We want a small camera quadcopter in the catalogue for the schools and maker clubs that already buy our electronics kits. Pupils fly it indoors from a phone and watch its picture on the phone, across a 20 m hall, with no propellers in the shot. It lives in a storage box 150 mm square and 50 mm deep inside, propellers on, and has to stay under 60 g ready to fly. It should hover for 6.6 minutes on a charge while carrying another 5 g hung at the nose, because classes like to add a sensor.

It runs on one 3.7 V lithium cell with a BT2.0 plug, since that's what our customers' chargers take. A pupil must be able to swap the cell in seconds, and there has to be one thing to pull that cuts all power. It will hit walls and fall off desks, so a teacher must be able to replace a propeller, a motor or a broken body without tools or soldering. The flight controller must also work, unchanged, in our six-rotor kit, which has no camera.

Expect about 600 a year. This is a cheap product and cost matters a lot. We're a small electronics kit maker: at that number we can't pay for moulds, and one person puts everything together at a bench, so it has to go together quickly by hand.

---

## What the box, the hall and the nose load ask for

The nominal mass is 53 g. With every wire and chip counted I get 58 g, so I size lift for that: 63 g with the extra load. Shared evenly, that is 15.75 g per rotor. The load hangs 35.7 mm ahead of the centre, which adds 5 × 35.7 / (4 × 35) = 1.3 g to each front rotor. The lift case is therefore 17 g on a front rotor.

For strength I take a tumble that puts ten times the loaded weight, 6.2 N, on one motor.

## Four discs in 150 mm

The motors stand on a 70 mm square and turn 62 mm propellers, so neighbouring discs are 8 mm apart. With the same gap, the largest discs for the box would be 71 mm, and they would touch its sides.

Bare tips would meet a finger at about 53 m/s in hover. So each disc has a guard: a hoop 2 mm outside it, 0.8 mm thick and 4.2 mm high, on three spokes that pass 1.2 mm below the blades. Its slit collar snaps into a groove near the top of the motor's sleeve. Neighbouring hoops are 2.4 mm apart, and the craft spans 70 + 67.6 = 138 mm. The four guards weigh 5 g.

The arms form an X. A plus would put one rotor straight ahead of the camera. In the X, the camera looks out between the front arms, from 14.4 mm above the floor. The guards come lowest in its view at the front of their hoops, about 21 mm higher and 33 mm ahead, or 32° above the lens axis.

## Drive for each rotor

All four rotors are alike but for their hand: a bought 7 x 20 mm coreless brushed motor with the propeller pressed on its 1 mm shaft. One diagonal turns each way. There is no reducer.

Hover takes an estimated 0.71 mN m at 16,300 rpm, and 0.77 with the load. A front rotor then needs 0.77 × 17 / 15.75 = 0.83 mN m, against 1 mN m rated. The flight board cuts the current at 2 A, which allows 0.82 × 2 = 1.64 mN m. Two bronze bushes, 13.7 mm apart, carry the shaft.

I estimate 26 g of lift per rotor on a full cell and 20 g near the end, which is still 1.18 times the worst case.

An 8.5 mm can of the same length would weigh about (8.5/7)² = 1.47 times as much. That adds 7 g over four motors and brings the craft to 65 g, 5 g over the limit.

## A frame apart from the electronics

The cheapest frame would be the circuit board itself, with arms. But the controller must also fit the six-rotor kit, and a broken arm would scrap it. So the frame is one plastic piece and the flight board is a plain six-sided plate, 34 mm across flats, with six motor sockets. Four are used here. Camera electronics go on a second board, since the other kit has no use for them.

Each arm is 3.3 mm deep and narrows outward to 4.1 mm wide. At 30 mm radius it is 5.2 mm wide, and the tumble gives 6.2 × 19.5 / 8.6 = 14 MPa there, about half of the 30 MPa or so that printed ABS bears along its layers.

Each motor stands in a slit sleeve. Two bands, 0.1 mm under the can's diameter, are meant to stop it turning. That takes 1.64 / 3.5 = 0.47 N of friction, to be tried warm, since ABS creeps. A lip above the can holds it against at most 0.26 N of thrust.

## The cell underneath

The cell is a 48 x 20.5 x 7 mm pouch of 500 mAh. Above the boards it would raise the canopy by 7 mm, to about 4 mm below the blades. Below the deck it slides in from the rear, and its holder is also the craft's foot. Its leads are at the rear end too; at the front they would have to be threaded through the holder at every swap. A sprung tab with a 1.8 mm catch closes the rear. Four hooks hold the holder in the deck.

## Keeping vibration off the gyro

At hover the rotors shake the frame at 16,300 / 60 = 272 Hz. Apart from its leads, the flight board therefore touches only foam: four dots below and two pads above, squeezed by 30 %. It has 0.4 mm of room at the sides and 1 mm above the deck's ledges.

The video board is located by four pillars that pass through holes in the flight board. The canopy holds it down, and the pads push both up through 0.35 mm of play, so the real squeeze is nearer 27 %.

## Camera, canopy and aerial

The 8 mm camera drops into a seat on two struts from the front arms, and is then pushed back onto its own adhesive. The canopy is an open grille with two barbed legs. Pinching the legs frees it.

A chip aerial would be cheaper, but it would lie among the copper of two boards. A sleeve dipole clipped under the canopy's right side (left and right are as seen from the front) stands 5 mm clear of the video board's edge.

## Leads and the one plug

Each motor has a loose AWG 28 pair to its socket. The cell feeds everything through one BT2.0 pair on AWG 22 leads. The peak is just under the plug's 9 A; the cell can give 10 A. A twisted AWG 26 pair runs from the flight board to the video board, behind a 0.75 A resettable fuse.

The BT2.0 pair hangs behind the front left sleeve, where both halves can be gripped.

## Making 600 without moulds

Frame, canopy, holder and guards are filament prints in ABS. It is lighter than PETG and stands warm motors better than PLA. The frame prints on its flat underside without supports, so its arms bend along the layers. The canopy prints grille down, with two supports under its barbs, and the holder prints on its floor. The guards print hoop down, with supports under spokes and collar.

Both boards are 0.8 mm FR4. The foam is die cut from tape. Propellers, motors, camera, aerial, connectors and cell are bought.

## Assembly and repair

Motors go into the sleeves from above, and the holder snaps in from below. Then come the dots, the flight board and the motor plugs, followed by the pads, the video board and the camera. The canopy snaps on, the aerial slides into its clip from the rear, and the video pair plugs in through the grille. Then the guards snap onto the sleeves. Propellers and cell go last.

The only leads soldered to the flight board are the supply and video pairs, and they come out with it, once the video pair's plug is drawn up through the deck. A broken frame can be replaced without an iron.

## Check against the brief

- **Size:** met, 138 x 138 x 41.3 mm in a box of 150 x 150 x 50 mm.
- **Mass:** not shown yet, 53 g nominal and 58 g by the fuller count, both with guards. That estimate is only 2 g under the limit, so a complete craft has to be weighed with its plug at the tail.
- **5 g at the nose:** to be tested on a thrust stand. By estimate a front rotor lifts 20 g near the end against 17 g; a poorer blade could cost a twelfth, leaving about 18.3 g. The guard's spokes shade 4 % of the disc, which could bring that down to 0.96 × 18.3 = 17.6 g. The nose has no fixing for a sensor yet; the camera's seat has to get one.
- **6.6 minutes:** to be tested. The cell holds 3.7 × 0.5 = 1.85 Wh. Without guards, at 58 g loaded, the craft would draw 13 W; at 63 g it draws 13 × (63 / 58)^1.5 = 14.7 W, and 6.6 minutes of that take 87 % of the cell. If the spokes do cost 4 % of the lift, that rises to 14.7 / 0.96^1.5 = 15.6 W and 93 %.
- **Control and picture across 20 m:** to be tested.
- **Clear view:** depends on the lens, whose angle isn't specified yet. The order has to ask for one that sees less than 32° above its axis.
- **Cell and charger:** met, one 3.7 V cell with a BT2.0 plug. The cell goes in with its leads at the rear, so nothing is threaded through the holder; doing a swap in seconds is to be tested.
- **One pull cuts all power:** not met yet. One plug does cut everything, but it hangs under the front left disc. It is no emergency stop while the rotors turn; the firmware has to stop them first. The pair must move to the tail, held where fingers reach it from behind without passing under a disc. That takes longer supply leads and a holder behind the deck, and both have to be worked out within the 60 - 58 = 2 g that are left.
- **Repair without tools or soldering:** no soldering is needed; the rest is to be tested. The guards have to come off before a motor or the canopy, and the propellers before the guards. Pulling a propeller off tugs at the lip above its motor, which catches only 0.1 to 0.3 mm of the can's rounded shoulder, and the same lip has to survive each change of motor. If it lets go, it must reach further over the can.
- **Controller shared with the six-rotor kit:** to be tested. The six sockets are there, but MOSFETs are named for only four; the other two need theirs. Six motors at full throttle would draw 6 × 1.7 = 10.2 A, more than the 9 A plug is rated for. So the firmware, which is no part of this design, has to limit the throttle to 8.7 A for all motors together, which with 0.3 A for the board itself makes 9 A. Four motors never reach that, as 4 × 2 = 8 A; six get 8.7 / 6 = 1.45 A each. The same board and firmware could then serve both kits, but whether 1.45 A lifts the other one is to be tested.
- **No moulds, quick hand assembly:** no moulds and no screws; bench time is to be tested.
- **Cost:** not costed; parts, printing and bench time have to be priced for 600 a year before release.

These weak spots remain. The guards close the discs at the side only, not above or below, and a crash that works one loose could lift its spokes into the blades; their hold has to be tried, and so does a blow that bends a hoop through its 2 mm of room. The buyer has yet to say whether pupils need the discs covered. The model that follows still lacks the plug's move to the tail, and no pupil should get one before that is in it. A fall from a desk onto a hard floor can load an arm harder than the tumble I sized it for, so drops from desk height must show whether it has to be deeper. The 2 A motor limit equals the rating of the motor plugs, with no margin, and has to come down by the comparators' tolerance. The foam's stiffness has to be proved in flight.

design.py (build123d, millimetres) builds the pieces and their assembly, and ends with product, the parts list, where each made piece names the folder of its shop programs. Its other words: bodies: what moves as one, the first standing still; joins: how the copies of a body hold; joints: a tree, each at 0 in the pose drawn; flexible: thin and springy; cables: drawn only; order: each copy with the way it comes from, and how far; show: about six seconds of the product at work; yearly: how many are made in a year; spec: the ratings, loads, sizes and flows of such a product; drives: what moves each axis; tools: tool points with their payload; balances: it walks, flies, swims or balances. Part 1 of 2:

FILE: design.py
"""Palm-sized quadcopter with a camera: printed frame, canopy, cell holder and guards, four direct-drive rotors, two boards."""

import math

from build123d import *


# ---- Rotors
MOTOR_PITCH = 70
ARM_REACH = MOTOR_PITCH / math.sqrt(2)
# name: (direction of the arm, angle at which the propeller stands, 1 for anticlockwise from above)
ROTORS = {"front left": (225, 42, 1), "front right": (315, -40, -1), "rear right": (45, 44, 1), "rear left": (135, -46, -1)}

# ---- Coreless motor, 7 x 20 with a 1 mm shaft; heights from its top face
CAN_D, CAN_L, CAN_WALL, CAN_LID = 7, 20, 0.35, 0.5
CAN_HOLE_D, CAN_HOLE_R, CAN_TURN = 0.8, 2.6, -10
BOSS_D, BOSS_H = 2.6, 0.7
SHAFT_D, SHAFT_OUT = 1, 7.5
SHAFT_IN = 18.8
TUBE_D, TUBE_L = 2, 14.5
BUSH_D, BUSH_L, BUSH_PLAY = 1.6, 1.5, 0.04
MAGNET_D, MAGNET_L = 4.8, 13
WINDING_D, WINDING_BORE, WINDING_L = 6, 5.1, 14
THRUST_D, THRUST_T, END_PLAY = 2, 0.4, 0.1
DISC_T, COMMUTATOR_D, COMMUTATOR_L, SEGMENTS = 0.8, 1.6, 2.4, 5
CAP_D, CAP_FLANGE, CAP_L, CAP_BORE, CAP_FLOOR = 6.8, 0.6, 3.4, 5.2, 0.9
BRUSH_T, BRUSH_W, BRUSH_L, TERMINAL_D, TERMINAL_X, TERMINAL_OUT = 0.15, 0.6, 2.6, 0.5, 1.5, 0.4
DISC_TOP = -(TUBE_L + END_PLAY + THRUST_T)
BRUSH_Y = (COMMUTATOR_D + BRUSH_T) / 2

# ---- Frame
LEAD_IN = 0.3
PLAY, SPRUNG_PLAY = 0.25, 0.1  # at printed faces; the smaller one where a leg or hook can give
FRAME_Z, DECK_T = 9, 3.3
DECK_TOP = FRAME_Z + DECK_T
DECK_OUT, DECK_IN, DECK_R = 18.4, 16.4, 3.5  # from the centre to the flats; corner radius
WALL_TOP, WALL_GAP = 15.4, 15.4
WINDOW_FLAT, WIRE_WAY_L, WIRE_WAY_W = 9.6, 29, 5.4  # opening in the deck, and its two bays beside the cell
RADIO_W, RADIO_DEPTH = 10.6, 1.5  # recess under the flight board's radio module
BAY_RAMP_L, BAY_RAMP_H = 2.2, 1.7  # leads the cell in under the deck's rear edge
PILLAR_X, PILLAR_Y, PILLAR_ROOT_D, PILLAR_D, PEG_D, PEG_H = 11, 5.2, 3.8, 3.4, 2, 1.4  # four pillars carry and locate the video board
PILLARS = [(x, y) for x in (-PILLAR_X, PILLAR_X) for y in (-PILLAR_Y, PILLAR_Y)]
ARM_ROWS = [(16.5, 7, 1), (22, 4.3, 1), (30, 2.6, 0.7), (39, 2.05, 0.6)]  # radius, half width, chamfer
BLEND_L, BLEND_H = 2.2, 1  # where an arm meets its sleeve, and a strut the camera's seat
SLEEVE_H = 23
FOOT_D, BELLY_D, BELLY_H, RIM_D = 8.5, 12.5, 9.5, 10.3
SLEEVE_WALL, SLIT_W, MOUTH_D = 1.4, 3.6, 7.6
GRIP_D, GRIP_L = CAN_D - 0.1, 2  # two bands keep the can from turning and rattling
LIP_D, LIP_SHIFT, LIP_H = 6.6, 0.1, 0.45  # snaps over the can and takes the thrust; deepest beside the slit, where the sleeve opens most
LEDGE_T, LEDGE_D = 1, 5.2
MOTOR_Z = FRAME_Z + LEDGE_T + CAN_L
EYE_OUT, EYE_T, EYE_W, EYE_ROOT_W = 26.7, 2.2, 9.2, 12.4
EYE_HOLE_IN, EYE_HOLE_OUT, EYE_HOLE_W, EYE_RAMP = 20.9, 25.2, 4.9, 0.6
STRUT_FROM, STRUT_TO, STRUT_ROOT_W, STRUT_W, STRUT_T = (20, -21.4), (4.6, -31.4), 2.8, 1.8, 3.2
SEAT_W, SEAT_FRONT, SEAT_BACK, SEAT_H, SEAT_FLOOR = 10.6, -35.7, -28.9, 6.5, 1.4
SEAT_ROOM = 1.2  # the camera goes down this far from the back wall, and is then pushed onto it

# ---- Camera, an 8 x 8 mm OV2640 module, and its ribbon
CAMERA_W, CAMERA_T, CAMERA_BACK = 8, 2.6, -30
CAMERA_Z = FRAME_Z + SEAT_FLOOR + CAMERA_W / 2
BARREL_D, BARREL_L, RING_D, RING_L, RING_BORE, RING_DEPTH = 6.4, 1.4, 7.6, 1.3, 5.8, 0.8
NOSE_D, NOSE_L, GLASS_D, GLASS_T = 3.6, 1.2, 1.5, 0.3
RIBBON_W, RIBBON_T, RIBBON_RISE, RIBBON_BEND, RIBBON_FLAT = 5.8, 0.15, 1.4, 1.5, 1.6
RIBBON_WAYS, RIBBON_PITCH, TONGUE_L, TONGUE_T = 24, 0.5, 2.6, 0.3  # 24-way FFC end, 0.5 mm pitch
TONGUE_W = (RIBBON_WAYS + 1) * RIBBON_PITCH

# ---- Boards. The flight board, with its gyro, touches only foam: four dots below and two pads above, both squeezed by about 30 %.
BOARD_T = 0.8
FLIGHT_FLAT, FLIGHT_R = 17, 2
FLOAT_SIDE, FLOAT_DOWN = 0.4, 1  # its room to the walls and pillars, and above the walls' ledges
DOT_D, DOT_T, DOT_FITTED, DOT_X, DOT_Y = 4, 3, 2.1, 8, 14.2
FLIGHT_Z = DECK_TOP + DOT_FITTED
FLIGHT_TOP = FLIGHT_Z + BOARD_T
PAD_W, PAD_T, PAD_FITTED, PAD_R, PAD_Y = 5, 8, 5.6, 1, 8.6
VIDEO_W, VIDEO_L, VIDEO_R, PEG_PLAY = 22, 35, 2, 0.15
VIDEO_Z = FLIGHT_TOP + PAD_FITTED
VIDEO_TOP = VIDEO_Z + BOARD_T
# plated holes in the flight board for the two pairs that are soldered to it, plus first
SUPPLY_HOLES, SUPPLY_HOLE_D = [(-14.8, -4), (-16.1, -1.8)], 1.1
BRANCH_HOLES, BRANCH_HOLE_D = [(-10.4, -0.9), (-10.4, 0.9)], 0.7

# ---- Connectors: width, depth behind the pins, depth before them, height, pitch, pin, hole in the board, plug's length inside and outside
SMALL = dict(w=4.25, back=1.05, front=4.45, h=3.5, pitch=1.25, pin=0.35, hole=0.5, inside=2.9, outside=1.1)  # Molex PicoBlade 53048 and 51021
LARGE = dict(w=6, front=9, h=4, pitch=2, inside=4.5, outside=7)  # BT2.0 in-line pair, 9 A, with a finger's grip on each half; its housings' sizes are estimates
RIDGE_W, RIDGE_H = 0.8, 0.3  # for the fingers, at the tail of each half
UPRIGHT_T, UPRIGHT_H, UPRIGHT_PINS = 3.2, 4.2, 0.45  # Molex PicoBlade 53047
SOCKET_WALL, KEY_W, KEY_H, PIN_OUT, PLUG_GRIP = 0.5, 1, 0.3, 0.8, 0.02
MOUTH_AT, SOCKET_SIDE = 16.4, 5.6
# the flat of the flight board that each motor socket faces, and its place along that flat; the last two serve the six-rotor kit
MOTOR_SOCKETS = [(210, SOCKET_SIDE), (330, -SOCKET_SIDE), (30, SOCKET_SIDE), (150, -SOCKET_SIDE), (30, -SOCKET_SIDE), (150, SOCKET_SIDE)]
CELL_JOINT_AT = (-38.5, -17.5, 14)  # the cell's plug and socket hang upright in their leads behind the front left sleeve
VIDEO_SOCKET_AT = (-9.6, 0.3)
FFC_W, FFC_L, FFC_H, FFC_FRONT = 14, 3.6, 1.2, -17.2
RIBBON_Z = VIDEO_TOP + FFC_H / 2
UFL_AT, UFL_TURN = (-7.2, 13.8), 70
UFL_BASE, UFL_BASE_T, UFL_D, UFL_H, UFL_PLUG_D, UFL_PLUG_H, UFL_TAIL = 2.6, 0.35, 2, 1.25, 2.6, 2.3, 3.2  # Hirose U.FL

# ---- Canopy
CANOPY_TOP, CANOPY_T, CANOPY_FLAT, CANOPY_R = 26.4, 1.8, 19.8, 4
CANOPY_UNDER = CANOPY_TOP - CANOPY_T
CELL_PITCH, RIB_W, CELL_R, SHORT_CELL_X = 12.3, 1.7, 0.7, 14.2
BEAM_T, BEAM_W = 2.9, 17  # the ribs are deeper from leg to leg, where they are the latch's spring: it takes over 4 N to pinch a leg free
BEAM_UNDER = CANOPY_TOP - BEAM_T
SKIRT_BOTTOM, SKIRT_GAP, SKIRT_END = 20.5, 15.6, 6.6
SKIRT_T = CANOPY_FLAT - VIDEO_L / 2 - PLAY  # the skirts close round the video board's corners, and so locate the canopy
STOP_D, STOP_X, STOP_Y = 2.4, 9.6, 16.6  # in each skirt, holds the video board down on its pillars
LEG_W, LEG_ROUND, SHOULDER_X = 4.4, 0.9, 19.6
BARB, BARB_LAND, BARB_RAMP, BARB_Z = 1.5, 0.4, 20, FRAME_Z - PLAY  # the ramp in degrees
LEG_OUTSIDE = [(22.4, CANOPY_TOP), (23.5, 24.4), (24.4, 18.3), (EYE_HOLE_OUT - SPRUNG_PLAY, BARB_Z)]
LEG_TIP = (24.8, 5.4)
LEG_INSIDE = [(23.2, 7.3), (22.4, 11), (22.1, WALL_TOP), (SHOULDER_X, WALL_TOP), (20, 19.4), (20.8, 21.6), (20.3, BEAM_UNDER)]

# ---- Antenna: a sleeve dipole for 2.4 GHz
DIPOLE_D, DIPOLE_FRONT, DIPOLE_BACK, DIPOLE_CONE = 3.8, -10, 12, 1.5
ANTENNA_X, ANTENNA_Y, ANTENNA_Z = 18.3, 1.8, BEAM_UNDER - DIPOLE_D / 2
SHRINK_D, SHRINK_END, WHIP_D, WHIP_BEND, WHIP_STRAIGHT, WHIP_TURN, COAX_D = 2.5, -23.5, 0.9, 6, 0.8, 90, 1.13
CLIP_X, CLIP_T, CLIP_MOUTH, CLIP_GRIP = 15.6, 0.9, 2.9, 0.25  # open clip: a spring finger presses the antenna against the grille and the right leg
FINGER_W, LEAF_L, LEAF_H, LEAF_GAP, LEAF_POST = 2.4, 12, 1.35, 0.6, 1.6  # the finger's spring is a leaf that runs along its layers between two posts

# ---- Cell and holder
POUCH_W, POUCH_L, POUCH_T, POUCH_R = 20.5, 48, 7, 1.5  # largest sizes of a 702045 pack with its 3 mm protection strip
HOLDER_END, HOLDER_NOSE_W, HOLDER_W, HOLDER_SHOULDER = 24.4, 16.6, 28.8, 14.8
FLOOR_T, RAIL_W, NOSE_T = 1.6, 2.6, 1.6
NOSE_H = 6.4
POST_IN, POST_T = POUCH_W / 2 + 0.35, 2
POST_FROM, POST_RAMP = 7, 0.8
HOOK_W, HOOK_T, HOOK_SIDE, HOOK_BARB, HOOK_H = 3.8, 2, 2.5, 0.7, 1.4
HOOKS = [Rot(0, 0, facing) * Pos(0, way * HOOK_SIDE) for facing, way in ((30, 1), (150, -1), (210, 1), (330, -1))]
TAB_W, TAB_ROOT, TAB_SLIT, BAR_W = 10, 10, 0.8, 7  # spring tab, rooted in a cross bar between the rear posts
CATCH_H, CATCH_LAND, CATCH_RAMP = 1.8, 0.5, 3  # its catch reaches above the cell's round edge and its play
POUCH_FRONT = NOSE_T - HOLDER_END
CATCH_Y = POUCH_FRONT + POUCH_L + PLAY
HOLDER_TAIL = CATCH_Y + CATCH_LAND + CATCH_RAMP

# ---- Propeller, a stock part
PROP_D, HUB_D, HUB_H, HUB_ROUND = 62, 4.5, 7.8, 1.2
BORE_AF, BORE_L = SHAFT_D - 0.02, 4  # six-sided bore: only its flats grip the 1 mm shaft
PROP_Z = MOTOR_Z + SHAFT_OUT - BORE_L
BLADE_Z, BLADE_EDGE, CAMBER = 5, 0.12, 0.05
# radius, width seen from above, rise from trailing to leading edge, thickness
BLADE_ROWS = [(1, 3.4, 1.7, 0.9), (4.5, 5.6, 2.2, 0.7), (9.5, 7.2, 2.3, 0.55), (15, 7.7, 1.9, 0.5), (21, 7.1, 1.5, 0.45), (26, 5.8, 1.1, 0.4), (29.5, 4.2, 0.7, 0.35), (PROP_D / 2, 2.4, 0.4, 0.3)]

# ---- Guards: a hoop round each disc, on a slit collar that snaps into a groove near the top of the motor's sleeve
GROOVE_D, GROOVE_AT, GROOVE_H = 10.4, 19.3, 1.3  # height from the sleeve's foot
COLLAR_D, COLLAR_BORE, BEAD_H, BEAD_GRIP = 13, 11.2, 1.2, 0.05
HOOP_ROOM, HOOP_T, HOOP_H, HOOP_TOP = 2, 0.8, 4.2, 39.6
SPOKE_W, SPOKE_TOP = 1.6, 36  # 1.2 mm below the blades

LOW = (Align.CENTER, Align.CENTER, Align.MIN)
HIGH = (Align.CENTER, Align.CENTER, Align.MAX)


def hexagon(flat, radius):
    """Six-sided outline with flats to the front and the rear."""
    with BuildSketch() as outline:
        RegularPolygon(flat, 6, major_radius=False)
        fillet(outline.vertices(), radius)
    return outline.sketch


def socket_place(kind, facing, side):
    """Middle of a socket's pins on the flight board, its mouth along +x."""
    return Rot(0, 0, facing) * Pos(MOUTH_AT - kind["front"], side, 0)


def pin_places(kind):
    return [(0, side * kind["pitch"] / 2) for side in (-1, 1)]


# ---------------------------------------------------------------- printed pieces


def sleeve():
    """Barrel round a motor: a ledge below the can, a gripping band at each of its ends, and a lip above it."""
    grip, can_top, lip = GRIP_D / 2, LEDGE_T + CAN_L, LIP_D / 2 - LIP_SHIFT
    belly, hollow, catch = (BELLY_D / 2, BELLY_H), BELLY_D / 2 - SLEEVE_WALL, can_top + SPRUNG_PLAY
    with BuildPart() as barrel:
        with BuildSketch(Plane.XZ):
            with BuildLine():
                foot = TangentArc(belly, (FOOT_D / 2, 0), tangent=(0, -1))
                neck = TangentArc(belly, (RIM_D / 2, SLEEVE_H), tangent=(0, 1))
                Polyline(neck @ 1, (MOUTH_D / 2 + LEAD_IN, SLEEVE_H), (MOUTH_D / 2, SLEEVE_H - LEAD_IN), (MOUTH_D / 2, SLEEVE_H - 2 * LEAD_IN),
                         (lip, catch + LIP_H), (lip, catch), (grip, catch), (grip, can_top - GRIP_L), (hollow - 1.5 * LEAD_IN, can_top - 1.6 * GRIP_L))
                ThreePointArc((hollow - 1.5 * LEAD_IN, can_top - 1.6 * GRIP_L), (hollow, BELLY_H), (hollow - 2 * LEAD_IN, LEDGE_T + 2 * GRIP_L))
                Polyline((hollow - 2 * LEAD_IN, LEDGE_T + 2 * GRIP_L), (grip, LEDGE_T + GRIP_L), (grip, LEDGE_T), (LEDGE_D / 2, LEDGE_T), (LEDGE_D / 2, 0), foot @ 1)
            make_face()
        revolve(axis=Axis.Z)
        with Locations((-LIP_SHIFT, 0, can_top)):
            Cylinder(LIP_D / 2, SLEEVE_H - can_top, align=LOW, mode=Mode.SUBTRACT)
        Box(CAN_D, SLIT_W, SLEEVE_H, align=(Align.MIN, Align.CENTER, Align.MIN), mode=Mode.SUBTRACT)
        # groove for the guard's collar
        with BuildSketch(Plane.XY.offset(GROOVE_AT)):
            Circle(BELLY_D / 2)
            Circle(GROOVE_D / 2, mode=Mode.SUBTRACT)
        extrude(amount=GROOVE_H, mode=Mode.SUBTRACT)
    return barrel.part


def blend(width):
    """Hollow ramp from a beam's top up to a wall at x = 0; it rises toward +x and ends inside the wall."""
    with BuildPart() as ramp:
        with BuildSketch(Plane.XZ):
            with BuildLine():
                hollow = TangentArc((-BLEND_L, 0), (2 * LEAD_IN, BLEND_H), tangent=(3, 0.3))
                Polyline(hollow @ 1, (2 * LEAD_IN, -LEAD_IN), (-BLEND_L, -LEAD_IN), hollow @ 0)
            make_face()
        extrude(amount=width / 2, both=True)
    return ramp.part


def arm():
    """Flat underneath, chamfered on top, flaring into the deck; it ends in the sleeve's wall."""
    with BuildPart() as beam:
        for radius, half, edge in ARM_ROWS:
            with BuildSketch(Plane.YZ.offset(radius)):
                Polygon((-half, 0), (half, 0), (half, DECK_T - edge), (half - edge, DECK_T), (edge - half, DECK_T), (-half, DECK_T - edge), align=None)
        loft()
        extrude(beam.faces().sort_by(Axis.X)[-1], amount=ARM_REACH - FOOT_D / 3 - radius)
        with Locations((ARM_REACH - (FOOT_D + BELLY_D) / 4 - LEAD_IN, 0, DECK_T)):
            add(blend(2 * (half - edge) - LEAD_IN))
        with Locations((ARM_REACH, 0)):
            Cylinder(FOOT_D / 2 - LEAD_IN, DECK_T, align=LOW, mode=Mode.SUBTRACT)
            add(sleeve())
    return beam.part


def pillar():
    """Stands on the deck and passes through the flight board; its peg enters a notch of the video board."""
    top = VIDEO_Z - DECK_TOP
    with BuildPart() as column:
        Cone(PILLAR_ROOT_D / 2, PILLAR_D / 2, top, align=LOW)
        Cylinder(PEG_D / 2, top + PEG_H, align=LOW)
        chamfer(column.edges().sort_by(Axis.Z)[-1], LEAD_IN)
    return column.part


def make_frame():
    underside = Plane.XY.offset(FRAME_Z)
    with BuildPart() as frame:
        # deck with its six corner walls
        with BuildSketch(underside):
            add(hexagon(DECK_OUT, DECK_R))
        extrude(amount=WALL_TOP - FRAME_Z)
        with BuildSketch(Plane.XY.offset(DECK_TOP)):
            with PolarLocations(DECK_OUT, 6, start_angle=30):
                Rectangle(2 * WALL_GAP / 3, WALL_GAP)
        extrude(amount=WALL_TOP - DECK_TOP, mode=Mode.SUBTRACT)
        # arms with their sleeves
        with Locations(underside), PolarLocations(0, 4, start_angle=45):
            add(arm())
        # eyes for the canopy's legs
        with BuildSketch(underside) as eyes:
            Polygon((DECK_IN, -EYE_ROOT_W / 2), (EYE_OUT, -EYE_W / 2), (EYE_OUT, EYE_W / 2), (DECK_IN, EYE_ROOT_W / 2), align=None)
            fillet(eyes.vertices().group_by(Axis.X)[-1], 0.8)
            with Locations(((EYE_HOLE_IN + EYE_HOLE_OUT) / 2, 0)):
                Rectangle(EYE_HOLE_OUT - EYE_HOLE_IN, EYE_HOLE_W, mode=Mode.SUBTRACT)
            mirror(about=Plane.YZ)
        extrude(amount=EYE_T)
        for way in (-1, 1):
            with BuildSketch(Plane.XZ):
                Polygon((way * EYE_HOLE_OUT, FRAME_Z + EYE_T - EYE_RAMP / math.tan(math.radians(BARB_RAMP))), (way * (EYE_HOLE_OUT + EYE_RAMP), FRAME_Z + EYE_T),
                        (way * EYE_HOLE_OUT, FRAME_Z + EYE_T), align=None)
            extrude(amount=EYE_HOLE_W / 2, both=True, mode=Mode.SUBTRACT)
        # room between the walls and for the radio
        with BuildSketch(Plane.XY.offset(DECK_TOP)):
            add(hexagon(DECK_IN, DECK_R))
        extrude(amount=WALL_TOP - DECK_TOP, mode=Mode.SUBTRACT)
        with BuildSketch(Plane.XY.offset(DECK_TOP)):
            RectangleRounded(RADIO_W, FLIGHT_FLAT, 0.8, align=(Align.CENTER, Align.MAX))
        extrude(amount=-RADIO_DEPTH, mode=Mode.SUBTRACT)
        with Locations(Plane.XY.offset(DECK_TOP)), Locations(*PILLARS):
            add(pillar())
        # opening, and four slots in which the holder's hooks can spring
        with BuildSketch(underside):
            add(hexagon(WINDOW_FLAT, DECK_R))
            SlotOverall(WIRE_WAY_L, WIRE_WAY_W)
            with Locations(*HOOKS), Locations((DECK_IN, 0)):
                RectangleRounded(HOOK_T + HOOK_BARB + 2 * PLAY, HOOK_W + 2 * PLAY, 0.5, align=(Align.MAX, Align.CENTER))
        extrude(amount=DECK_T, mode=Mode.SUBTRACT)
        # ramp over the mouth of the cell's bay
        with BuildSketch(Plane.YZ):
            Polygon((DECK_OUT - BAY_RAMP_L, FRAME_Z), (DECK_OUT, FRAME_Z), (DECK_OUT, FRAME_Z + BAY_RAMP_H), align=None)
        extrude(amount=POST_IN, both=True, mode=Mode.SUBTRACT)
        # rebate in the walls, clear of the flight board all round and below
        with BuildSketch(Plane.XY.offset(FLIGHT_Z - FLOAT_DOWN)):
            add(hexagon(FLIGHT_FLAT + FLOAT_SIDE, FLIGHT_R + FLOAT_SIDE))
            with Locations(*PILLARS):
                Circle(PILLAR_ROOT_D / 2 + PLAY, mode=Mode.SUBTRACT)
        extrude(amount=WALL_TOP - FLIGHT_Z + FLOAT_DOWN, mode=Mode.SUBTRACT)
        # struts and the camera's seat
        with BuildSketch(underside):
            across = (Vector(STRUT_FROM) - Vector(STRUT_TO)).normalized().rotate(Axis.Z, 90) / 2
            Polygon(Vector(STRUT_TO) - across * STRUT_W, Vector(STRUT_FROM) - across * STRUT_ROOT_W,
                    Vector(STRUT_FROM) + across * STRUT_ROOT_W, Vector(STRUT_TO) + across * STRUT_W, align=None)
            mirror(about=Plane.YZ)
        extrude(amount=STRUT_T)
        along = (Vector(STRUT_TO) - Vector(STRUT_FROM)).normalized()
        meets = Vector(STRUT_TO) + along * ((SEAT_W / 2 - STRUT_TO[0]) / along.X)
        for way in (-1, 1):
            with Locations(Plane((way * meets.X, meets.Y, FRAME_Z + STRUT_T), x_dir=(way * along.X, along.Y, 0), z_dir=(0, 0, 1))):
                add(blend(STRUT_W - LEAD_IN))
        with BuildSketch(underside):
            with Locations((0, (SEAT_FRONT + SEAT_BACK) / 2)):
                RectangleRounded(SEAT_W, SEAT_BACK - SEAT_FRONT, 0.5)
        extrude(amount=SEAT_H)
        half, top = (CAMERA_W + PLAY) / 2, FRAME_Z + SEAT_H
        with BuildSketch(Plane.XZ.offset(-CAMERA_BACK)):
            Polygon((-half, FRAME_Z + SEAT_FLOOR), (half, FRAME_Z + SEAT_FLOOR), (half, top - LEAD_IN), (half + LEAD_IN, top), (-half - LEAD_IN, top), (-half, top - LEAD_IN), align=None)
        extrude(amount=CAMERA_T + SEAT_ROOM, mode=Mode.SUBTRACT)
        with BuildSketch(Plane.XZ.offset(-CAMERA_BACK + CAMERA_T)):
            with Locations((0, CAMERA_Z + CAMERA_W / 2)):
                SlotCenterToCenter(CAMERA_W, RING_D + PLAY, rotation=90)
        extrude(amount=CAMERA_BACK - SEAT_FRONT, mode=Mode.SUBTRACT)
    return frame.part


def leg():
    """A shoulder stands on the deck's side wall, a barb catches under the eye; round on the outside."""
    crest, ramp = EYE_HOLE_OUT + BARB, BARB - EYE_RAMP
    with BuildPart() as limb:
        with BuildSketch(Plane.XZ):
            with BuildLine():
                outside = Spline(LEG_OUTSIDE)
                Polyline(outside @ 1, (crest, BARB_Z), (crest, BARB_Z - BARB_LAND), (crest - ramp, BARB_Z - BARB_LAND - ramp / math.tan(math.radians(BARB_RAMP))),
                         LEG_TIP, *LEG_INSIDE, (LEG_INSIDE[-1][0], CANOPY_TOP), outside @ 0)
            make_face()
        extrude(amount=LEG_W / 2, both=True)
        fillet(limb.edges().filter_by(GeomType.BSPLINE), LEG_ROUND)
    return limb.part


def antenna_clip():
    """A pad on the right leg, and a leaf with a finger that slants under the antenna. Its thin end passes the mouth; its cone then opens the finger."""
    pad, reach = ANTENNA_X + DIPOLE_D / 2, (DIPOLE_D / 2 - CLIP_GRIP) * math.sqrt(2)
    knee, tip = (Vector(x, ANTENNA_Z + ANTENNA_X - reach - x) for x in (CLIP_X, pad - CLIP_MOUTH))
    leaf_top = BEAM_UNDER - LEAF_GAP
    with BuildPart() as clip:
        with Locations((CLIP_X - CLIP_T / 2, 0, leaf_top)):
            Box(CLIP_T, LEAF_L, LEAF_H, align=HIGH)
        with Locations((CLIP_X - CLIP_T / 2, 0, BEAM_UNDER)), GridLocations(0, LEAF_L + LEAF_POST, 1, 2):
            Box(LEAF_POST, LEAF_POST, LEAF_GAP + LEAF_H, align=HIGH)
        with BuildSketch(Plane.XZ):
            Polygon((CLIP_X, leaf_top), (CLIP_X - CLIP_T, leaf_top), knee - Vector(CLIP_T, CLIP_T * math.tan(math.radians(22.5))),
                    tip - Vector(1, 1).normalized() * CLIP_T, tip, knee, align=None)
        extrude(amount=FINGER_W / 2, both=True)
        with BuildSketch(Plane.XZ):
            with Locations((pad, BEAM_UNDER)):
                Rectangle(CLIP_T, DIPOLE_D, align=(Align.MIN, Align.MAX))
        extrude(amount=LEG_W / 2, both=True)
    return clip.part


def make_canopy():
    top = Plane.XY.offset(CANOPY_TOP)
    with BuildPart() as canopy:
        # grille, deeper between the legs
        with BuildSketch(top):
            add(hexagon(CANOPY_FLAT, CANOPY_R))
        extrude(amount=-CANOPY_T)
        chamfer(canopy.edges().group_by(Axis.Z)[-1], 0.5)
        with BuildSketch(top.offset(-CANOPY_T)):
            add(hexagon(CANOPY_FLAT - 2 * LEAD_IN, CANOPY_R))
            Rectangle(3 * CANOPY_FLAT, BEAM_W, mode=Mode.INTERSECT)
        extrude(amount=CANOPY_T - BEAM_T)
        with BuildSketch(top) as cells:
            with Locations((0, 0), *(place.position for place in PolarLocations(CELL_PITCH, 6).local_locations)):
                RegularPolygon((CELL_PITCH - RIB_W) / 2, 6, major_radius=False, rotation=30)
            with Locations((SHORT_CELL_X, 0)):
                Rectangle(CELL_PITCH, 2 * CELL_PITCH, align=(Align.MIN, Align.CENTER), mode=Mode.SUBTRACT)
            fillet(cells.vertices(), CELL_R)
        extrude(amount=-BEAM_T, mode=Mode.SUBTRACT)
        chamfer([edge for wire in canopy.faces().sort_by(Axis.Z)[-1].inner_wires() for edge in wire.edges()], LEAD_IN)
        # four corner skirts round the video board, with a lead-in and a stop in each
        with BuildSketch(Plane.XY.offset(SKIRT_BOTTOM)):
            add(hexagon(CANOPY_FLAT, CANOPY_R))
            add(hexagon(CANOPY_FLAT - SKIRT_T, CANOPY_R - SKIRT_T), mode=Mode.SUBTRACT)
            Rectangle(SKIRT_GAP, 3 * CANOPY_FLAT, mode=Mode.SUBTRACT)
            for facing, way in ((30, 1), (150, -1), (210, 1), (330, -1)):
                with Locations(Rot(0, 0, facing) * Pos(CANOPY_FLAT, way * (SKIRT_END - CANOPY_FLAT / 2))):
                    Rectangle(4 * SKIRT_T, CANOPY_FLAT, mode=Mode.SUBTRACT)
        extrude(amount=CANOPY_UNDER - SKIRT_BOTTOM)
        for z, flare in ((SKIRT_BOTTOM, VIDEO_Z - SKIRT_BOTTOM), (VIDEO_Z, 0)):
            with BuildSketch(Plane.XY.offset(z)):
                add(hexagon(CANOPY_FLAT - SKIRT_T + flare, CANOPY_R - SKIRT_T + flare))
        loft(mode=Mode.SUBTRACT)
        with BuildSketch(Plane.XY.offset(VIDEO_TOP + SPRUNG_PLAY)), GridLocations(2 * STOP_X, 2 * STOP_Y, 2, 2):
            Circle(STOP_D / 2)
        extrude(amount=CANOPY_UNDER - VIDEO_TOP - SPRUNG_PLAY)
        with PolarLocations(0, 2):
            add(leg())
        add(antenna_clip())
    return canopy.part


def hook():
    """Stem that rises from a post inside the deck, and barb that lies on the deck; +x is outward. The floor gives the spring."""
    face, catch = DECK_IN - SPRUNG_PLAY, DECK_TOP + PLAY
    with BuildPart() as stem:
        with BuildSketch(Plane.XZ):
            Polygon((face - HOOK_T, FRAME_Z), (face, FRAME_Z), (face, catch), (DECK_IN + HOOK_BARB, catch), (DECK_IN + HOOK_BARB, catch + LEAD_IN),
                    (face - LEAD_IN, catch + HOOK_H), (face - 2 * LEAD_IN, catch + HOOK_H), (face - HOOK_T, catch - HOOK_H / 2), align=None)
        extrude(amount=HOOK_W / 2, both=True)
    return stem.part


def make_holder():
    nose, side, inner_end = HOLDER_NOSE_W / 2, HOLDER_W / 2, HOLDER_END - NOSE_T
    right = [(nose, -HOLDER_END), (nose, -inner_end), (side, -HOLDER_SHOULDER), (side, HOLDER_SHOULDER), (nose, inner_end), (nose, HOLDER_TAIL)]
    with BuildPart() as holder:
        # floor: four rails and a cross bar; the inner rails run on beside the tab and guard it
        with BuildSketch() as floor:
            Polygon(*right, *((-x, y) for x, y in right[::-1]), align=None)
            fillet(floor.vertices().filter_by(lambda v: abs(abs(v.Y) - inner_end) > 0.1), 0.8)
        extrude(amount=FLOOR_T)
        window_in, window_out, window_end = nose - RAIL_W, POST_IN + POST_RAMP, TAB_ROOT - BAR_W
        with BuildSketch() as windows:
            Polygon((window_in, window_end), (window_in, RAIL_W / 2 - inner_end), (POST_IN, -HOLDER_SHOULDER - RAIL_W / 2), (POST_IN, -POST_FROM),
                    (window_out, POST_RAMP - POST_FROM), (window_out, window_end), align=None)
            fillet(windows.vertices().filter_by(lambda v: abs(v.Y + POST_FROM) > 1), 0.8)
            with Locations(((TAB_W + TAB_SLIT) / 2, TAB_ROOT)):
                SlotOverall(HOLDER_TAIL, TAB_SLIT, rotation=90, align=(Align.MIN, Align.CENTER))
            mirror(about=Plane.YZ)
            with Locations((0, window_end)):
                RectangleRounded(2 * window_in - 1.5 * RAIL_W, window_end + inner_end - RAIL_W, 0.8, align=(Align.CENTER, Align.MAX))
        extrude(amount=FLOOR_T, mode=Mode.SUBTRACT)
        # front wall, and the catch on the spring tab behind the cell
        with BuildSketch():
            with Locations((0, NOSE_T / 2 - HOLDER_END)):
                RectangleRounded(HOLDER_NOSE_W, NOSE_T, 0.6)
        extrude(amount=NOSE_H)
        with BuildSketch(Plane.YZ):
            Polygon((CATCH_Y, FLOOR_T), (HOLDER_TAIL, FLOOR_T), (CATCH_Y + CATCH_LAND, FLOOR_T + CATCH_H), (CATCH_Y, FLOOR_T + CATCH_H), align=None)
        extrude(amount=TAB_W / 2, both=True)
        # posts that guide the cell and stand under the deck, each with a ramp at its rear end
        far = HOLDER_SHOULDER + POST_T / 2
        with BuildSketch():
            outside = [(side - LEAD_IN, POST_FROM), (side - LEAD_IN, HOLDER_SHOULDER), (side - POST_T / 2 - LEAD_IN / 2, far)]
            Polygon((POST_IN, POST_FROM), *outside, (POST_IN + POST_RAMP, far), (POST_IN, far - 2 * POST_RAMP), align=None)
            Polygon((POST_IN, -far), *((x, -y) for x, y in outside[::-1]), (POST_IN + POST_RAMP, -POST_FROM), (POST_IN, -POST_FROM - 2 * POST_RAMP), align=None)
            mirror(about=Plane.YZ)
        extrude(amount=FRAME_Z)
        with Locations(*HOOKS):
            add(hook())
    return holder.part


def make_guard():
    """Hoop with three spokes on a slit collar, at its height on the craft; +x is outward. The bead's upper slope lets a firm pull free it."""
    hoop, root, bottom = PROP_D / 2 + HOOP_ROOM, (COLLAR_BORE + COLLAR_D) / 4, FRAME_Z + GROOVE_AT + SPRUNG_PLAY
    grip, bore, neck = GROOVE_D / 2 - BEAD_GRIP, COLLAR_BORE / 2, bottom + BEAD_H
    with BuildPart() as guard:
        with BuildSketch(Plane.XZ):
            Polygon((grip + LEAD_IN, bottom), (COLLAR_D / 2, bottom), (COLLAR_D / 2, SPOKE_TOP), (bore, SPOKE_TOP), (bore, neck),
                    (grip, neck - bore + grip), (grip, bottom + LEAD_IN), align=None)
            Polygon((hoop, HOOP_TOP - HOOP_H), (hoop + HOOP_T, HOOP_TOP - HOOP_H), (hoop + HOOP_T, HOOP_TOP), (hoop, HOOP_TOP), align=None)
        revolve(axis=Axis.Z)
        with Locations((0, 0, SPOKE_TOP)), PolarLocations(root, 3):
            Box(hoop + HOOP_T / 2 - root, SPOKE_W, SPOKE_W, align=(Align.MIN, Align.CENTER, Align.MAX))
        Box(COLLAR_D, SLIT_W, HOOP_TOP, align=(Align.MAX, Align.CENTER, Align.MIN), mode=Mode.SUBTRACT)
    return guard.part


# ---------------------------------------------------------------- the bought propellers


def blade():
    """Thin and cambered; the leading edge is the high one, on +y."""
    with BuildPart() as wing:
        for radius, width, rise, thick in BLADE_ROWS:
            tail, crown, nose = Vector(-width / 2, BLADE_Z - rise / 2), Vector(0, BLADE_Z + CAMBER * width), Vector(width / 2, BLADE_Z + rise / 2)
            land, half = Vector(0, BLADE_EDGE / 2), Vector(0, thick / 2)
            with BuildSketch(Plane.YZ.offset(radius)):
                with BuildLine():
                    Spline(tail - land, crown - half, nose - land)
                    Line(nose - land, nose + land)
                    Spline(nose + land, crown + half, tail + land)
                    Line(tail + land, tail - land)
                make_face()
        loft()
    return wing.part


def make_propeller_ccw():
    with BuildPart() as propeller:
        Cylinder(HUB_D / 2, HUB_H, align=LOW)
        fillet(propeller.edges().sort_by(Axis.Z)[-1], HUB_ROUND)
        with PolarLocations(0, 2):
            add(blade())
        with BuildSketch():
            RegularPolygon(BORE_AF / 2, 6, major_radius=False)
        extrude(amount=BORE_L, mode=Mode.SUBTRACT)
        Cone(BORE_AF / 2 + LEAD_IN, BORE_AF / 2, LEAD_IN, align=LOW, mode=Mode.SUBTRACT)
    return propeller.part


def make_propeller_cw():
    with BuildPart() as propeller:
        add(make_propeller_ccw())
        mirror(about=Plane.XZ, mode=Mode.REPLACE)
    return propeller.part


# ---------------------------------------------------------------- the bought motor, part by part


def ring(outer, bore, top, length):
    with BuildPart() as tube:
        with BuildSketch(Plane.XY.offset(top)):
            Circle(outer / 2)
            Circle(bore / 2, mode=Mode.SUBTRACT)
        extrude(amount=-length)
    return tube.part


def make_motor_can():
    with BuildPart() as can:
        Cylinder(CAN_D / 2, CAN_L - CAP_FLANGE, align=HIGH)
        fillet(can.edges().sort_by(Axis.Z)[-1], LEAD_IN)
        with Locations((0, 0, -CAN_LID)):
            Cylinder(CAN_D / 2 - CAN_WALL, CAN_L, align=HIGH, mode=Mode.SUBTRACT)
        Hole(TUBE_D / 2)
        with PolarLocations(CAN_HOLE_R, 2):
            Hole(CAN_HOLE_D / 2, depth=CAN_LID)
    return can.part


def make_motor_tube():
    with BuildPart() as tube:
        Cylinder(BOSS_D / 2, BOSS_H, align=LOW)
        fillet(tube.edges().sort_by(Axis.Z)[-1], LEAD_IN)
        Cylinder(TUBE_D / 2, TUBE_L, align=HIGH)
        Hole(BUSH_D / 2)
    return tube.part


def make_motor_bush():
    return ring(BUSH_D, SHAFT_D + BUSH_PLAY, 0, BUSH_L)


def make_motor_magnet():
    return ring(MAGNET_D, TUBE_D, -2 * CAN_LID, MAGNET_L)


def make_motor_cap():
    with BuildPart() as cap:
        with Locations((0, 0, -CAN_L)):
            Cylinder(CAP_D / 2, CAP_FLANGE, align=LOW)
            chamfer(cap.edges().sort_by(Axis.Z)[0], LEAD_IN)
            Cylinder(CAN_D / 2 - CAN_WALL, CAP_L, align=LOW)
        with Locations((0, 0, CAP_FLOOR - CAN_L)):
            Cylinder(CAP_BORE / 2, CAP_L, align=LOW, mode=Mode.SUBTRACT)
        with Locations((TERMINAL_X, BRUSH_Y), (-TERMINAL_X, -BRUSH_Y)):
            Hole(TERMINAL_D / 2, depth=CAN_L)
    return cap.part


def make_motor_brush():
    """Terminal pin with the leaf that lies on the commutator."""
    top = DISC_TOP - DISC_T - COMMUTATOR_L / 2
    with BuildPart() as brush:
        with Locations((TERMINAL_X, BRUSH_Y, top)):
            Cylinder(TERMINAL_D / 2, top + CAN_L + TERMINAL_OUT, align=HIGH)
            Box(BRUSH_L, BRUSH_T, BRUSH_W, align=(Align.MAX, Align.CENTER, Align.MAX))
    return brush.part


def make_motor_shaft():
    with BuildPart() as shaft:
        with Locations((0, 0, SHAFT_OUT)):
            Cylinder(SHAFT_D / 2, SHAFT_OUT + SHAFT_IN, align=HIGH)
        chamfer(shaft.edges().filter_by(GeomType.CIRCLE), 0.15)
    return shaft.part


def make_motor_winding():
    return ring(WINDING_D, WINDING_BORE, DISC_TOP - DISC_T + WINDING_L, WINDING_L)


def make_motor_commutator():
    with BuildPart() as commutator:
        with Locations((0, 0, DISC_TOP)):
            Cylinder(WINDING_BORE / 2, DISC_T, align=HIGH)
        with BuildSketch(Plane.XY.offset(DISC_TOP - DISC_T)):
            Circle(COMMUTATOR_D / 2)
            with PolarLocations(COMMUTATOR_D / 2, SEGMENTS):
                Rectangle(0.2, 0.1, mode=Mode.SUBTRACT)
        extrude(amount=-COMMUTATOR_L)
        Hole(SHAFT_D / 2, depth=CAN_L)
    return commutator.part


def make_motor_washer():
    return ring(THRUST_D, SHAFT_D, DISC_TOP + THRUST_T, THRUST_T)


# ---------------------------------------------------------------- boards and what is plugged into them


def make_flight_board():
    with BuildPart() as board:
        extrude(hexagon(FLIGHT_FLAT, FLIGHT_R), amount=BOARD_T)
        with Locations(*(socket_place(SMALL, *socket) for socket in MOTOR_SOCKETS)), Locations(*pin_places(SMALL)):
            Hole(SMALL["hole"] / 2)
        for places, diameter in ((PILLARS, PILLAR_ROOT_D + 2 * FLOAT_SIDE), (SUPPLY_HOLES, SUPPLY_HOLE_D), (BRANCH_HOLES, BRANCH_HOLE_D)):
            with Locations(*places):
                Hole(diameter / 2)
    return board.part


def make_video_board():
    with BuildPart() as board:
        with BuildSketch():
            RectangleRounded(VIDEO_W, VIDEO_L, VIDEO_R)
            with Locations(*PILLARS):
                Circle(PEG_D / 2 + PEG_PLAY, mode=Mode.SUBTRACT)
        extrude(amount=BOARD_T)
        with Locations(VIDEO_SOCKET_AT), Locations((UPRIGHT_PINS, 0)), Locations(*pin_places(SMALL)):
            Hole(SMALL["hole"] / 2)
    return board.part


def make_foam_pad():
    with BuildPart() as pad:
        with BuildSketch():
            RectangleRounded(PAD_W, PAD_W, PAD_R)
        extrude(amount=PAD_T)
    return pad.part


def make_foam_dot():
    with BuildPart() as dot:
        Cylinder(DOT_D / 2, DOT_T, align=LOW)
    return dot.part


def plug_nose(kind, height, grip):
    """Section of a plug's nose with the rib that keys it."""
    with BuildSketch() as nose:
        Rectangle(kind["w"] - 2 * SOCKET_WALL + grip, height - 2 * SOCKET_WALL + grip)
        with Locations((0, height / 2 - SOCKET_WALL)):
            Rectangle(KEY_W, 2 * KEY_H)
    return nose.sketch


def socket_pins(kind):
    with BuildPart() as pins:
        with Locations(*pin_places(kind)):
            Cylinder(kind["pin"] / 2, BOARD_T + PIN_OUT, align=HIGH)
    return pins.part


def plug(kind, height):
    """Origin in the socket's mouth; the leads leave along +x."""
    with BuildPart() as housing:
        with BuildSketch(Plane.YZ):
            add(plug_nose(kind, height, PLUG_GRIP))
        extrude(amount=-kind["inside"])
        with BuildSketch(Plane.YZ):
            RectangleRounded(kind["w"], height - SOCKET_WALL, LEAD_IN)
        extrude(amount=kind["outside"])
    return housing.part


def make_motor_socket():
    with BuildPart() as socket:
        with Locations((-SMALL["back"], 0)):
            Box(SMALL["back"] + SMALL["front"], SMALL["w"], SMALL["h"], align=(Align.MIN, Align.CENTER, Align.MIN))
        with BuildSketch(Plane.YZ.offset(SMALL["front"])):
            with Locations((0, SMALL["h"] / 2)):
                add(plug_nose(SMALL, SMALL["h"], 0))
        extrude(amount=-SMALL["inside"], mode=Mode.SUBTRACT)
        add(socket_pins(SMALL))
    return socket.part


def make_motor_plug():
    return plug(SMALL, SMALL["h"])


def make_cell_socket():
    """Origin in its mouth; the leads leave along -x."""
    with BuildPart() as socket:
        with BuildSketch(Plane.YZ):
            RectangleRounded(LARGE["w"], LARGE["h"], LEAD_IN)
        extrude(amount=-LARGE["front"])
        with BuildSketch(Plane.YZ):
            add(plug_nose(LARGE, LARGE["h"], 0))
        extrude(amount=-LARGE["inside"], mode=Mode.SUBTRACT)
        with Locations((RIDGE_W / 2 - LARGE["front"], 0)):
            Box(RIDGE_W, LARGE["w"] - 2 * LEAD_IN, LARGE["h"] + 2 * RIDGE_H)
    return socket.part


def make_cell_plug():
    with BuildPart() as housing:
        add(plug(LARGE, LARGE["h"]))
        with Locations((LARGE["outside"] - RIDGE_W / 2, 0)):
            Box(RIDGE_W, LARGE["w"] - 2 * LEAD_IN, LARGE["h"] - SOCKET_WALL + 2 * RIDGE_H)
    return housing.part


def make_video_plug():
    return plug(SMALL, UPRIGHT_T)


def make_video_socket():
    with BuildPart() as socket:
        Box(UPRIGHT_T, SMALL["w"], UPRIGHT_H, align=LOW)
        with BuildSketch(Plane.XY.offset(UPRIGHT_H)):
            add(plug_nose(SMALL, UPRIGHT_T, 0), rotation=90)
        extrude(amount=-SMALL["inside"], mode=Mode.SUBTRACT)
        with Locations((UPRIGHT_PINS, 0)):
            add(socket_pins(SMALL))
    return socket.part


def make_ribbon_socket():
    """Origin under the middle of its mouth."""
    with BuildPart() as socket:
        Box(FFC_W, FFC_L, FFC_H, align=(Align.CENTER, Align.MIN, Align.MIN))
        with Locations((0, 0, FFC_H / 2)):
            Box(TONGUE_W, TONGUE_L, TONGUE_T - PLUG_GRIP, align=(Align.CENTER, Align.MIN, Align.CENTER), mode=Mode.SUBTRACT)
    return socket.part


def make_antenna_socket():
    with BuildPart() as socket:
        Box(UFL_BASE, UFL_BASE, UFL_BASE_T, align=LOW)
        Cylinder(UFL_D / 2, UFL_H, align=LOW)
    return socket.part


def make_antenna_plug():
    with BuildPart() as cap:
        with Locations((0, 0, UFL_BASE_T)):
            Cylinder(UFL_PLUG_D / 2, UFL_PLUG_H - UFL_BASE_T, align=LOW)
        with Locations((0, 0, UFL_PLUG_H)):
            Box(UFL_TAIL, COAX_D + LEAD_IN, COAX_D + LEAD_IN, align=(Align.MIN, Align.CENTER, Align.MAX))
        Cylinder((UFL_D - PLUG_GRIP) / 2, UFL_H, align=LOW, mode=Mode.SUBTRACT)
        with PolarLocations(UFL_D / 2, 3, start_angle=60):  # slits that let the shell spring
            Box(UFL_D / 2, LEAD_IN, UFL_H, align=LOW, mode=Mode.SUBTRACT)
    return cap.part


def make_antenna():
    """Brass sleeve in shrink tube, along y."""
    with BuildPart() as antenna:
        with BuildSketch():
            Polygon((0, SHRINK_END), (SHRINK_D / 2, SHRINK_END), (SHRINK_D / 2, DIPOLE_FRONT - DIPOLE_CONE), (DIPOLE_D / 2, DIPOLE_FRONT),
                    (DIPOLE_D / 2, DIPOLE_BACK), (SHRINK_D / 2, DIPOLE_BACK + DIPOLE_CONE), (0, DIPOLE_BACK + DIPOLE_CONE), align=None)
        revolve(axis=Axis.Y)
        with Locations(Pos(0, SHRINK_END, 0) * Rot(90, 0, 0)):
            Hole(SHRINK_D / 2 - LEAD_IN, depth=DIPOLE_CONE)
    return antenna.part


def make_antenna_tip():
    """The bare core of the coax, curled inward."""
    with BuildPart() as tip:
        with BuildLine() as way:
            root = Line((0, SHRINK_END + DIPOLE_CONE), (0, SHRINK_END - WHIP_STRAIGHT))
            curl = JernArc(root @ 1, (0, -1), WHIP_BEND, -WHIP_TURN)
            Line(curl @ 1, curl @ 1 + (curl % 1) * 2 * WHIP_STRAIGHT)
        with BuildSketch(Plane(root @ 0, z_dir=(0, -1, 0))):
            Circle(WHIP_D / 2)
        sweep(path=way.line)
    return tip.part


def make_camera():
    """Origin in the middle of its back; it looks along -y."""
    front = CAMERA_T + BARREL_L + RING_L
    with BuildPart() as camera:
        with BuildSketch(Plane.XZ):
            RectangleRounded(CAMERA_W, CAMERA_W, LEAD_IN)
        extrude(amount=CAMERA_T)
        with Locations(Plane.XZ.offset(CAMERA_T)):
            Cylinder(BARREL_D / 2, BARREL_L, align=LOW)
        with Locations(Plane.XZ.offset(front)):
            Cylinder(RING_D / 2, RING_L, align=HIGH)
            Cylinder(RING_BORE / 2, RING_DEPTH, align=HIGH, mode=Mode.SUBTRACT)
        with Locations(Plane.XZ.offset(front - RING_DEPTH)):
            Cone(RING_BORE / 2 - LEAD_IN, NOSE_D / 2, NOSE_L, align=LOW)
        with Locations(Plane.XZ.offset(front - RING_DEPTH + NOSE_L)):
            Cylinder(GLASS_D / 2, GLASS_T, align=HIGH, mode=Mode.SUBTRACT)
    return camera.part


def make_camera_lens():
    with BuildPart() as lens:
        with Locations(Plane.XZ.offset(CAMERA_T + BARREL_L + RING_L - RING_DEPTH + NOSE_L)):
            Cylinder(GLASS_D / 2, GLASS_T, align=HIGH)
    return lens.part


def make_camera_ribbon():
    """From the top of the camera's back to the video board's socket."""
    start = (CAMERA_BACK - RIBBON_T / 2, CAMERA_Z + CAMERA_W / 2)
    with BuildPart() as ribbon:
        with BuildLine(Plane.YZ) as way:
            FilletPolyline(start, (start[0], start[1] + RIBBON_RISE), (FFC_FRONT - RIBBON_FLAT, RIBBON_Z), (FFC_FRONT, RIBBON_Z), radius=RIBBON_BEND)
        with BuildSketch(Plane.XY.offset(start[1])):
            with Locations((0, start[0])):
                Rectangle(RIBBON_W, RIBBON_T)
        sweep(path=way.line)
        with Locations((0, FFC_FRONT, RIBBON_Z)):
            Box(TONGUE_W, TONGUE_L, TONGUE_T, align=(Align.CENTER, Align.MIN, Align.CENTER))
    return ribbon.part


def make_cell():
    """Foil pouch; its protection strip and leads are at the rear end."""
    with BuildPart() as pouch:
        Box(POUCH_W, POUCH_L, POUCH_T, align=(Align.CENTER, Align.MIN, Align.MIN))
        fillet(pouch.edges().filter_by(Axis.Z), POUCH_R)
        fillet(pouch.edges().filter_by(Plane.XY), 2 * LEAD_IN)
    return pouch.part

# ---------------------------------------------------------------- where things stand

MOTORS = [Rot(0, 0, way) * Pos(ARM_REACH, 0, MOTOR_Z) * Rot(0, 0, CAN_TURN) for way, _, _ in ROTORS.values()]
PROPELLERS = [(Pos(motor.position.X, motor.position.Y, PROP_Z) * Rot(0, 0, angle), hand) for motor, (_, angle, hand) in zip(MOTORS, ROTORS.values())]
SOCKETS = [Pos(0, 0, FLIGHT_TOP) * socket_place(SMALL, *socket) for socket in MOTOR_SOCKETS]
PLUGS = [socket * Pos(SMALL["front"], 0, SMALL["h"] / 2) for socket in SOCKETS[:4]]
CELL_JOINT = Pos(*CELL_JOINT_AT) * Rot(0, 90, 0)
VIDEO_SOCKET = Pos(*VIDEO_SOCKET_AT, VIDEO_TOP)
VIDEO_PLUG = VIDEO_SOCKET * Pos(0, 0, UPRIGHT_H) * Rot(0, -90, 0)
UFL = Pos(*UFL_AT, VIDEO_TOP) * Rot(0, 0, UFL_TURN)
ANTENNA = Pos(ANTENNA_X, ANTENNA_Y, ANTENNA_Z)
CAMERA = Pos(0, CAMERA_BACK, CAMERA_Z)

if __name__ == "__main__":
    can, tube, bush, magnet, cap, brush = make_motor_can(), make_motor_tube(), make_motor_bush(), make_motor_magnet(), make_motor_cap(), make_motor_brush()
    shaft, winding, commutator, washer = make_motor_shaft(), make_motor_winding(), make_motor_commutator(), make_motor_washer()
    ccw, cw, pad, motor_socket, motor_plug = make_propeller_ccw(), make_propeller_cw(), make_foam_pad(), make_motor_socket(), make_motor_plug()
    dot, guard = make_foam_dot(), make_guard()
    assembly = Compound(children=[
        Location() * make_frame(),  # Frame-1
        Location() * make_canopy(),  # Canopy-1
        Location() * make_holder(),  # Cell holder-1
        *[Rot(0, 0, way) * Pos(ARM_REACH, 0, 0) * guard for way, _, _ in ROTORS.values()],  # Guard
        *[place * ccw for place, hand in PROPELLERS if hand > 0],  # Propeller CCW
        *[place * cw for place, hand in PROPELLERS if hand < 0],  # Propeller CW
        *[motor * can for motor in MOTORS],  # Motor can
        *[motor * tube for motor in MOTORS],  # Motor tube
        *[motor * Pos(0, 0, z) * bush for motor in MOTORS for z in (BOSS_H, BUSH_L - TUBE_L)],  # Motor bush
        *[motor * magnet for motor in MOTORS],  # Motor magnet
        *[motor * cap for motor in MOTORS],  # Motor end cap
        *[motor * Rot(0, 0, turn) * brush for motor in MOTORS for turn in (0, 180)],  # Motor brush
        *[motor * shaft for motor in MOTORS],  # Motor shaft
        *[motor * winding for motor in MOTORS],  # Motor winding
        *[motor * commutator for motor in MOTORS],  # Motor commutator
        *[motor * washer for motor in MOTORS],  # Motor thrust washer
        *[Pos(x, y, (DECK_TOP + FLIGHT_Z - DOT_T) / 2) * dot for x in (-DOT_X, DOT_X) for y in (-DOT_Y, DOT_Y)],  # Foam dot
        Pos(0, 0, FLIGHT_Z) * make_flight_board(),  # Flight board-1
        *[place * motor_socket for place in SOCKETS],  # Motor socket
        *[place * motor_plug for place in PLUGS],  # Motor plug
        CELL_JOINT * make_cell_socket(),  # Cell socket-1
        CELL_JOINT * make_cell_plug(),  # Cell plug-1
        *[Pos(0, y, (FLIGHT_TOP + VIDEO_Z - PAD_T) / 2) * pad for y in (-PAD_Y, PAD_Y)],  # Foam pad
        Pos(0, 0, VIDEO_Z) * make_video_board(),  # Video board-1
        VIDEO_SOCKET * make_video_socket(),  # Video socket-1
        VIDEO_PLUG * make_video_plug(),  # Video plug-1
        Pos(0, FFC_FRONT, VIDEO_TOP) * make_ribbon_socket(),  # Ribbon socket-1
        UFL * make_antenna_socket(),  # Antenna socket-1
        UFL * make_antenna_plug(),  # Antenna plug-1
        ANTENNA * make_antenna(),  # Antenna-1
        ANTENNA * make_antenna_tip(),  # Antenna tip-1
        CAMERA * make_camera(),  # Camera-1
        CAMERA * make_camera_lens(),  # Camera lens-1
        Location() * make_camera_ribbon(),  # Camera ribbon-1
        Pos(0, POUCH_FRONT, FLOOR_T) * make_cell(),  # Cell-1
    ])

# ---------------------------------------------------------------- wiring


def on(place, x=0, y=0, z=0):
    return (place * Pos(x, y, z)).position


def wire(d, finish, start, leaves, way, end, arrives):
    """A loose wire from start to end through the points of way."""
    points = [Vector(start), *map(Vector, way), Vector(end)]
    headings = [Vector(leaves), *((b - a).normalized() + (c - b).normalized() for a, b, c in zip(points, points[1:], points[2:])), Vector(arrives)]
    return {"d": d, "finish": finish, "through": [["frame", list(p), list(h.normalized())] for p, h in zip(points, headings)]}


def into(place, kind, side):
    """End of a wire in one way of a plug, and its heading there."""
    return on(place, kind["outside"], side * kind["pitch"] / 2), on(place) - on(place, 1)


def twisted(way, radius, turns, phase):
    """Points of one wire of a pair that is twisted round the line through way."""
    line, steps = Edge.make_spline([Vector(p) for p in way]), 6 * turns
    points = []
    for k in range(steps + 1):
        heading = line % (k / steps)
        across = heading.cross(Vector(1, -1, 0)).normalized()
        points.append(line @ (k / steps) + across.rotate(Axis((0, 0, 0), heading), phase + 60 * k) * radius)
    return points


MOTOR_WIRE_D, SUPPLY_WIRE_D, VIDEO_WIRE_D = 0.7, 1.6, 1
UP, DOWN = [0, 0, 1], [0, 0, -1]
RED, BRIGHT_RED, BLUE, BLACK = "#a01c30 plastic", "#c8141e plastic", "#1f3a68 plastic", "black plastic"
MOTOR_WAYS = [  # the red lead, then the blue one, of each motor
    ([(-38, -33, 6), (-38.5, -28, 7), (-37.5, -23, 17.5), (-37.5, -20, 25.5), (-33, -18.5, 29.5), (-27, -18, 27.5), (-21.5, -16, 23), (-16.5, -14.5, 18)],
     [(-31, -32.1, 6.1), (-24.5, -24, 7.4), (-22, -17.5, 7.7), (-23.9, -14.5, 10.5), (-29.1, -13, 16.3), (-29.9, -11.6, 20.2), (-26.9, -11.9, 22.2), (-20.5, -14.5, 19), (-16, -15.8, 17.2)]),
    ([(39, -33, 6), (43.5, -26, 7), (45.5, -23, 10), (44, -21, 14), (39.5, -19, 19.5), (33, -18, 21), (25, -17.5, 19.5), (18.5, -16, 18)],
     [(31.6, -32.7, 6.4), (33, -27, 5.5), (40, -22, 12), (38.5, -20, 19), (32.5, -19.5, 21), (24, -19, 18.5), (18, -17, 17.5)]),
    ([(36, 32, 5.5), (36, 27, 4), (39, 18.5, 1.5), (41, 5, 1), (38, -2, 2), (33.5, 0, 5.5), (30.5, 6, 9), (26, 15, 13), (19, 16, 16.5)],
     [(33.5, 31, 5), (38.3, 19, 3.2), (42, 7, 2), (39, -0.5, 3), (35, -0.5, 6), (30.5, 9.5, 11), (26, 17, 14), (19, 17.5, 16.5)]),
    ([(-32, 35, 6), (-20, 32, 8), (-11, 29, 15), (-11.5, 27, 22), (-15, 23, 25), (-18, 19.5, 24), (-18.5, 15.5, 19.5)],
     [(-31, 32.5, 5.2), (-20, 33.5, 7), (-11.5, 31, 15), (-13, 30, 21.5), (-17.5, 26, 25), (-19.5, 21, 23), (-18, 17, 19)]),
]
# the cell's leads leave its rear end beside the catch, so that nothing is threaded through the holder, and run forward on the left
LEAD_WAY = (-3, 1, 0)
CELL_LEADS = [(-9.2, POUCH_FRONT + POUCH_L, FLOOR_T + z) for z in (3.2, 5.2)]
CELL_WAYS = ([(-13.3, 22.4, 4.4), (-17.6, 19.2, 3.3), (-22, 12, 2.3), (-24.8, 2, 2), (-26.2, -8, 2), (-28.8, -15, 2), (-33.3, -18.4, 1.9), (-36.6, -18.6, 3.3)],
             [(-13, 23.8, 6.4), (-19, 22.4, 5), (-25.6, 15, 3.2), (-29, 4, 2.3), (-30.4, -5, 2), (-32.6, -12, 1.8), (-36.8, -15.5, 3.3)])
SUPPLY_WAYS = ([(-37.2, -17.2, 26.9), (-33.1, -13.6, 28.5), (-27, -11.2, 25.6), (-20.4, -8.2, 21.8), (-16, -5.3, 18.9)],
               [(-37.4, -14.8, 26.9), (-33.8, -11, 28.1), (-28, -8.4, 24.8), (-21.4, -5.6, 21.8), (-17.2, -2.8, 19)])
# the video pair drops from the flight board through the deck's left bay, passes under the front left arm and climbs to the canopy
VIDEO_WAY = [(-12.2, -0.1, 9.5), (-14.7, -3.5, 5.2), (-16.6, -11, 4.2), (-19.9, -17.7, 5.2), (-26, -19.8, 6.5), (-30, -17.4, 12.5), (-28.9, -15.8, 21.5),
             (-24.4, -12.5, 27.8), (-18.5, -5.1, 31.5), (-12.4, -0.6, 30.7)]
COAX_WAY = [(17.4, 22.5, 20.6), (13.6, 31, 17), (8.4, 39.2, 14.8), (0.8, 39.2, 15.6), (-2.6, 30, 20), (-4.6, 21.2, 23.1)]  # slack to draw the antenna back out of its clip
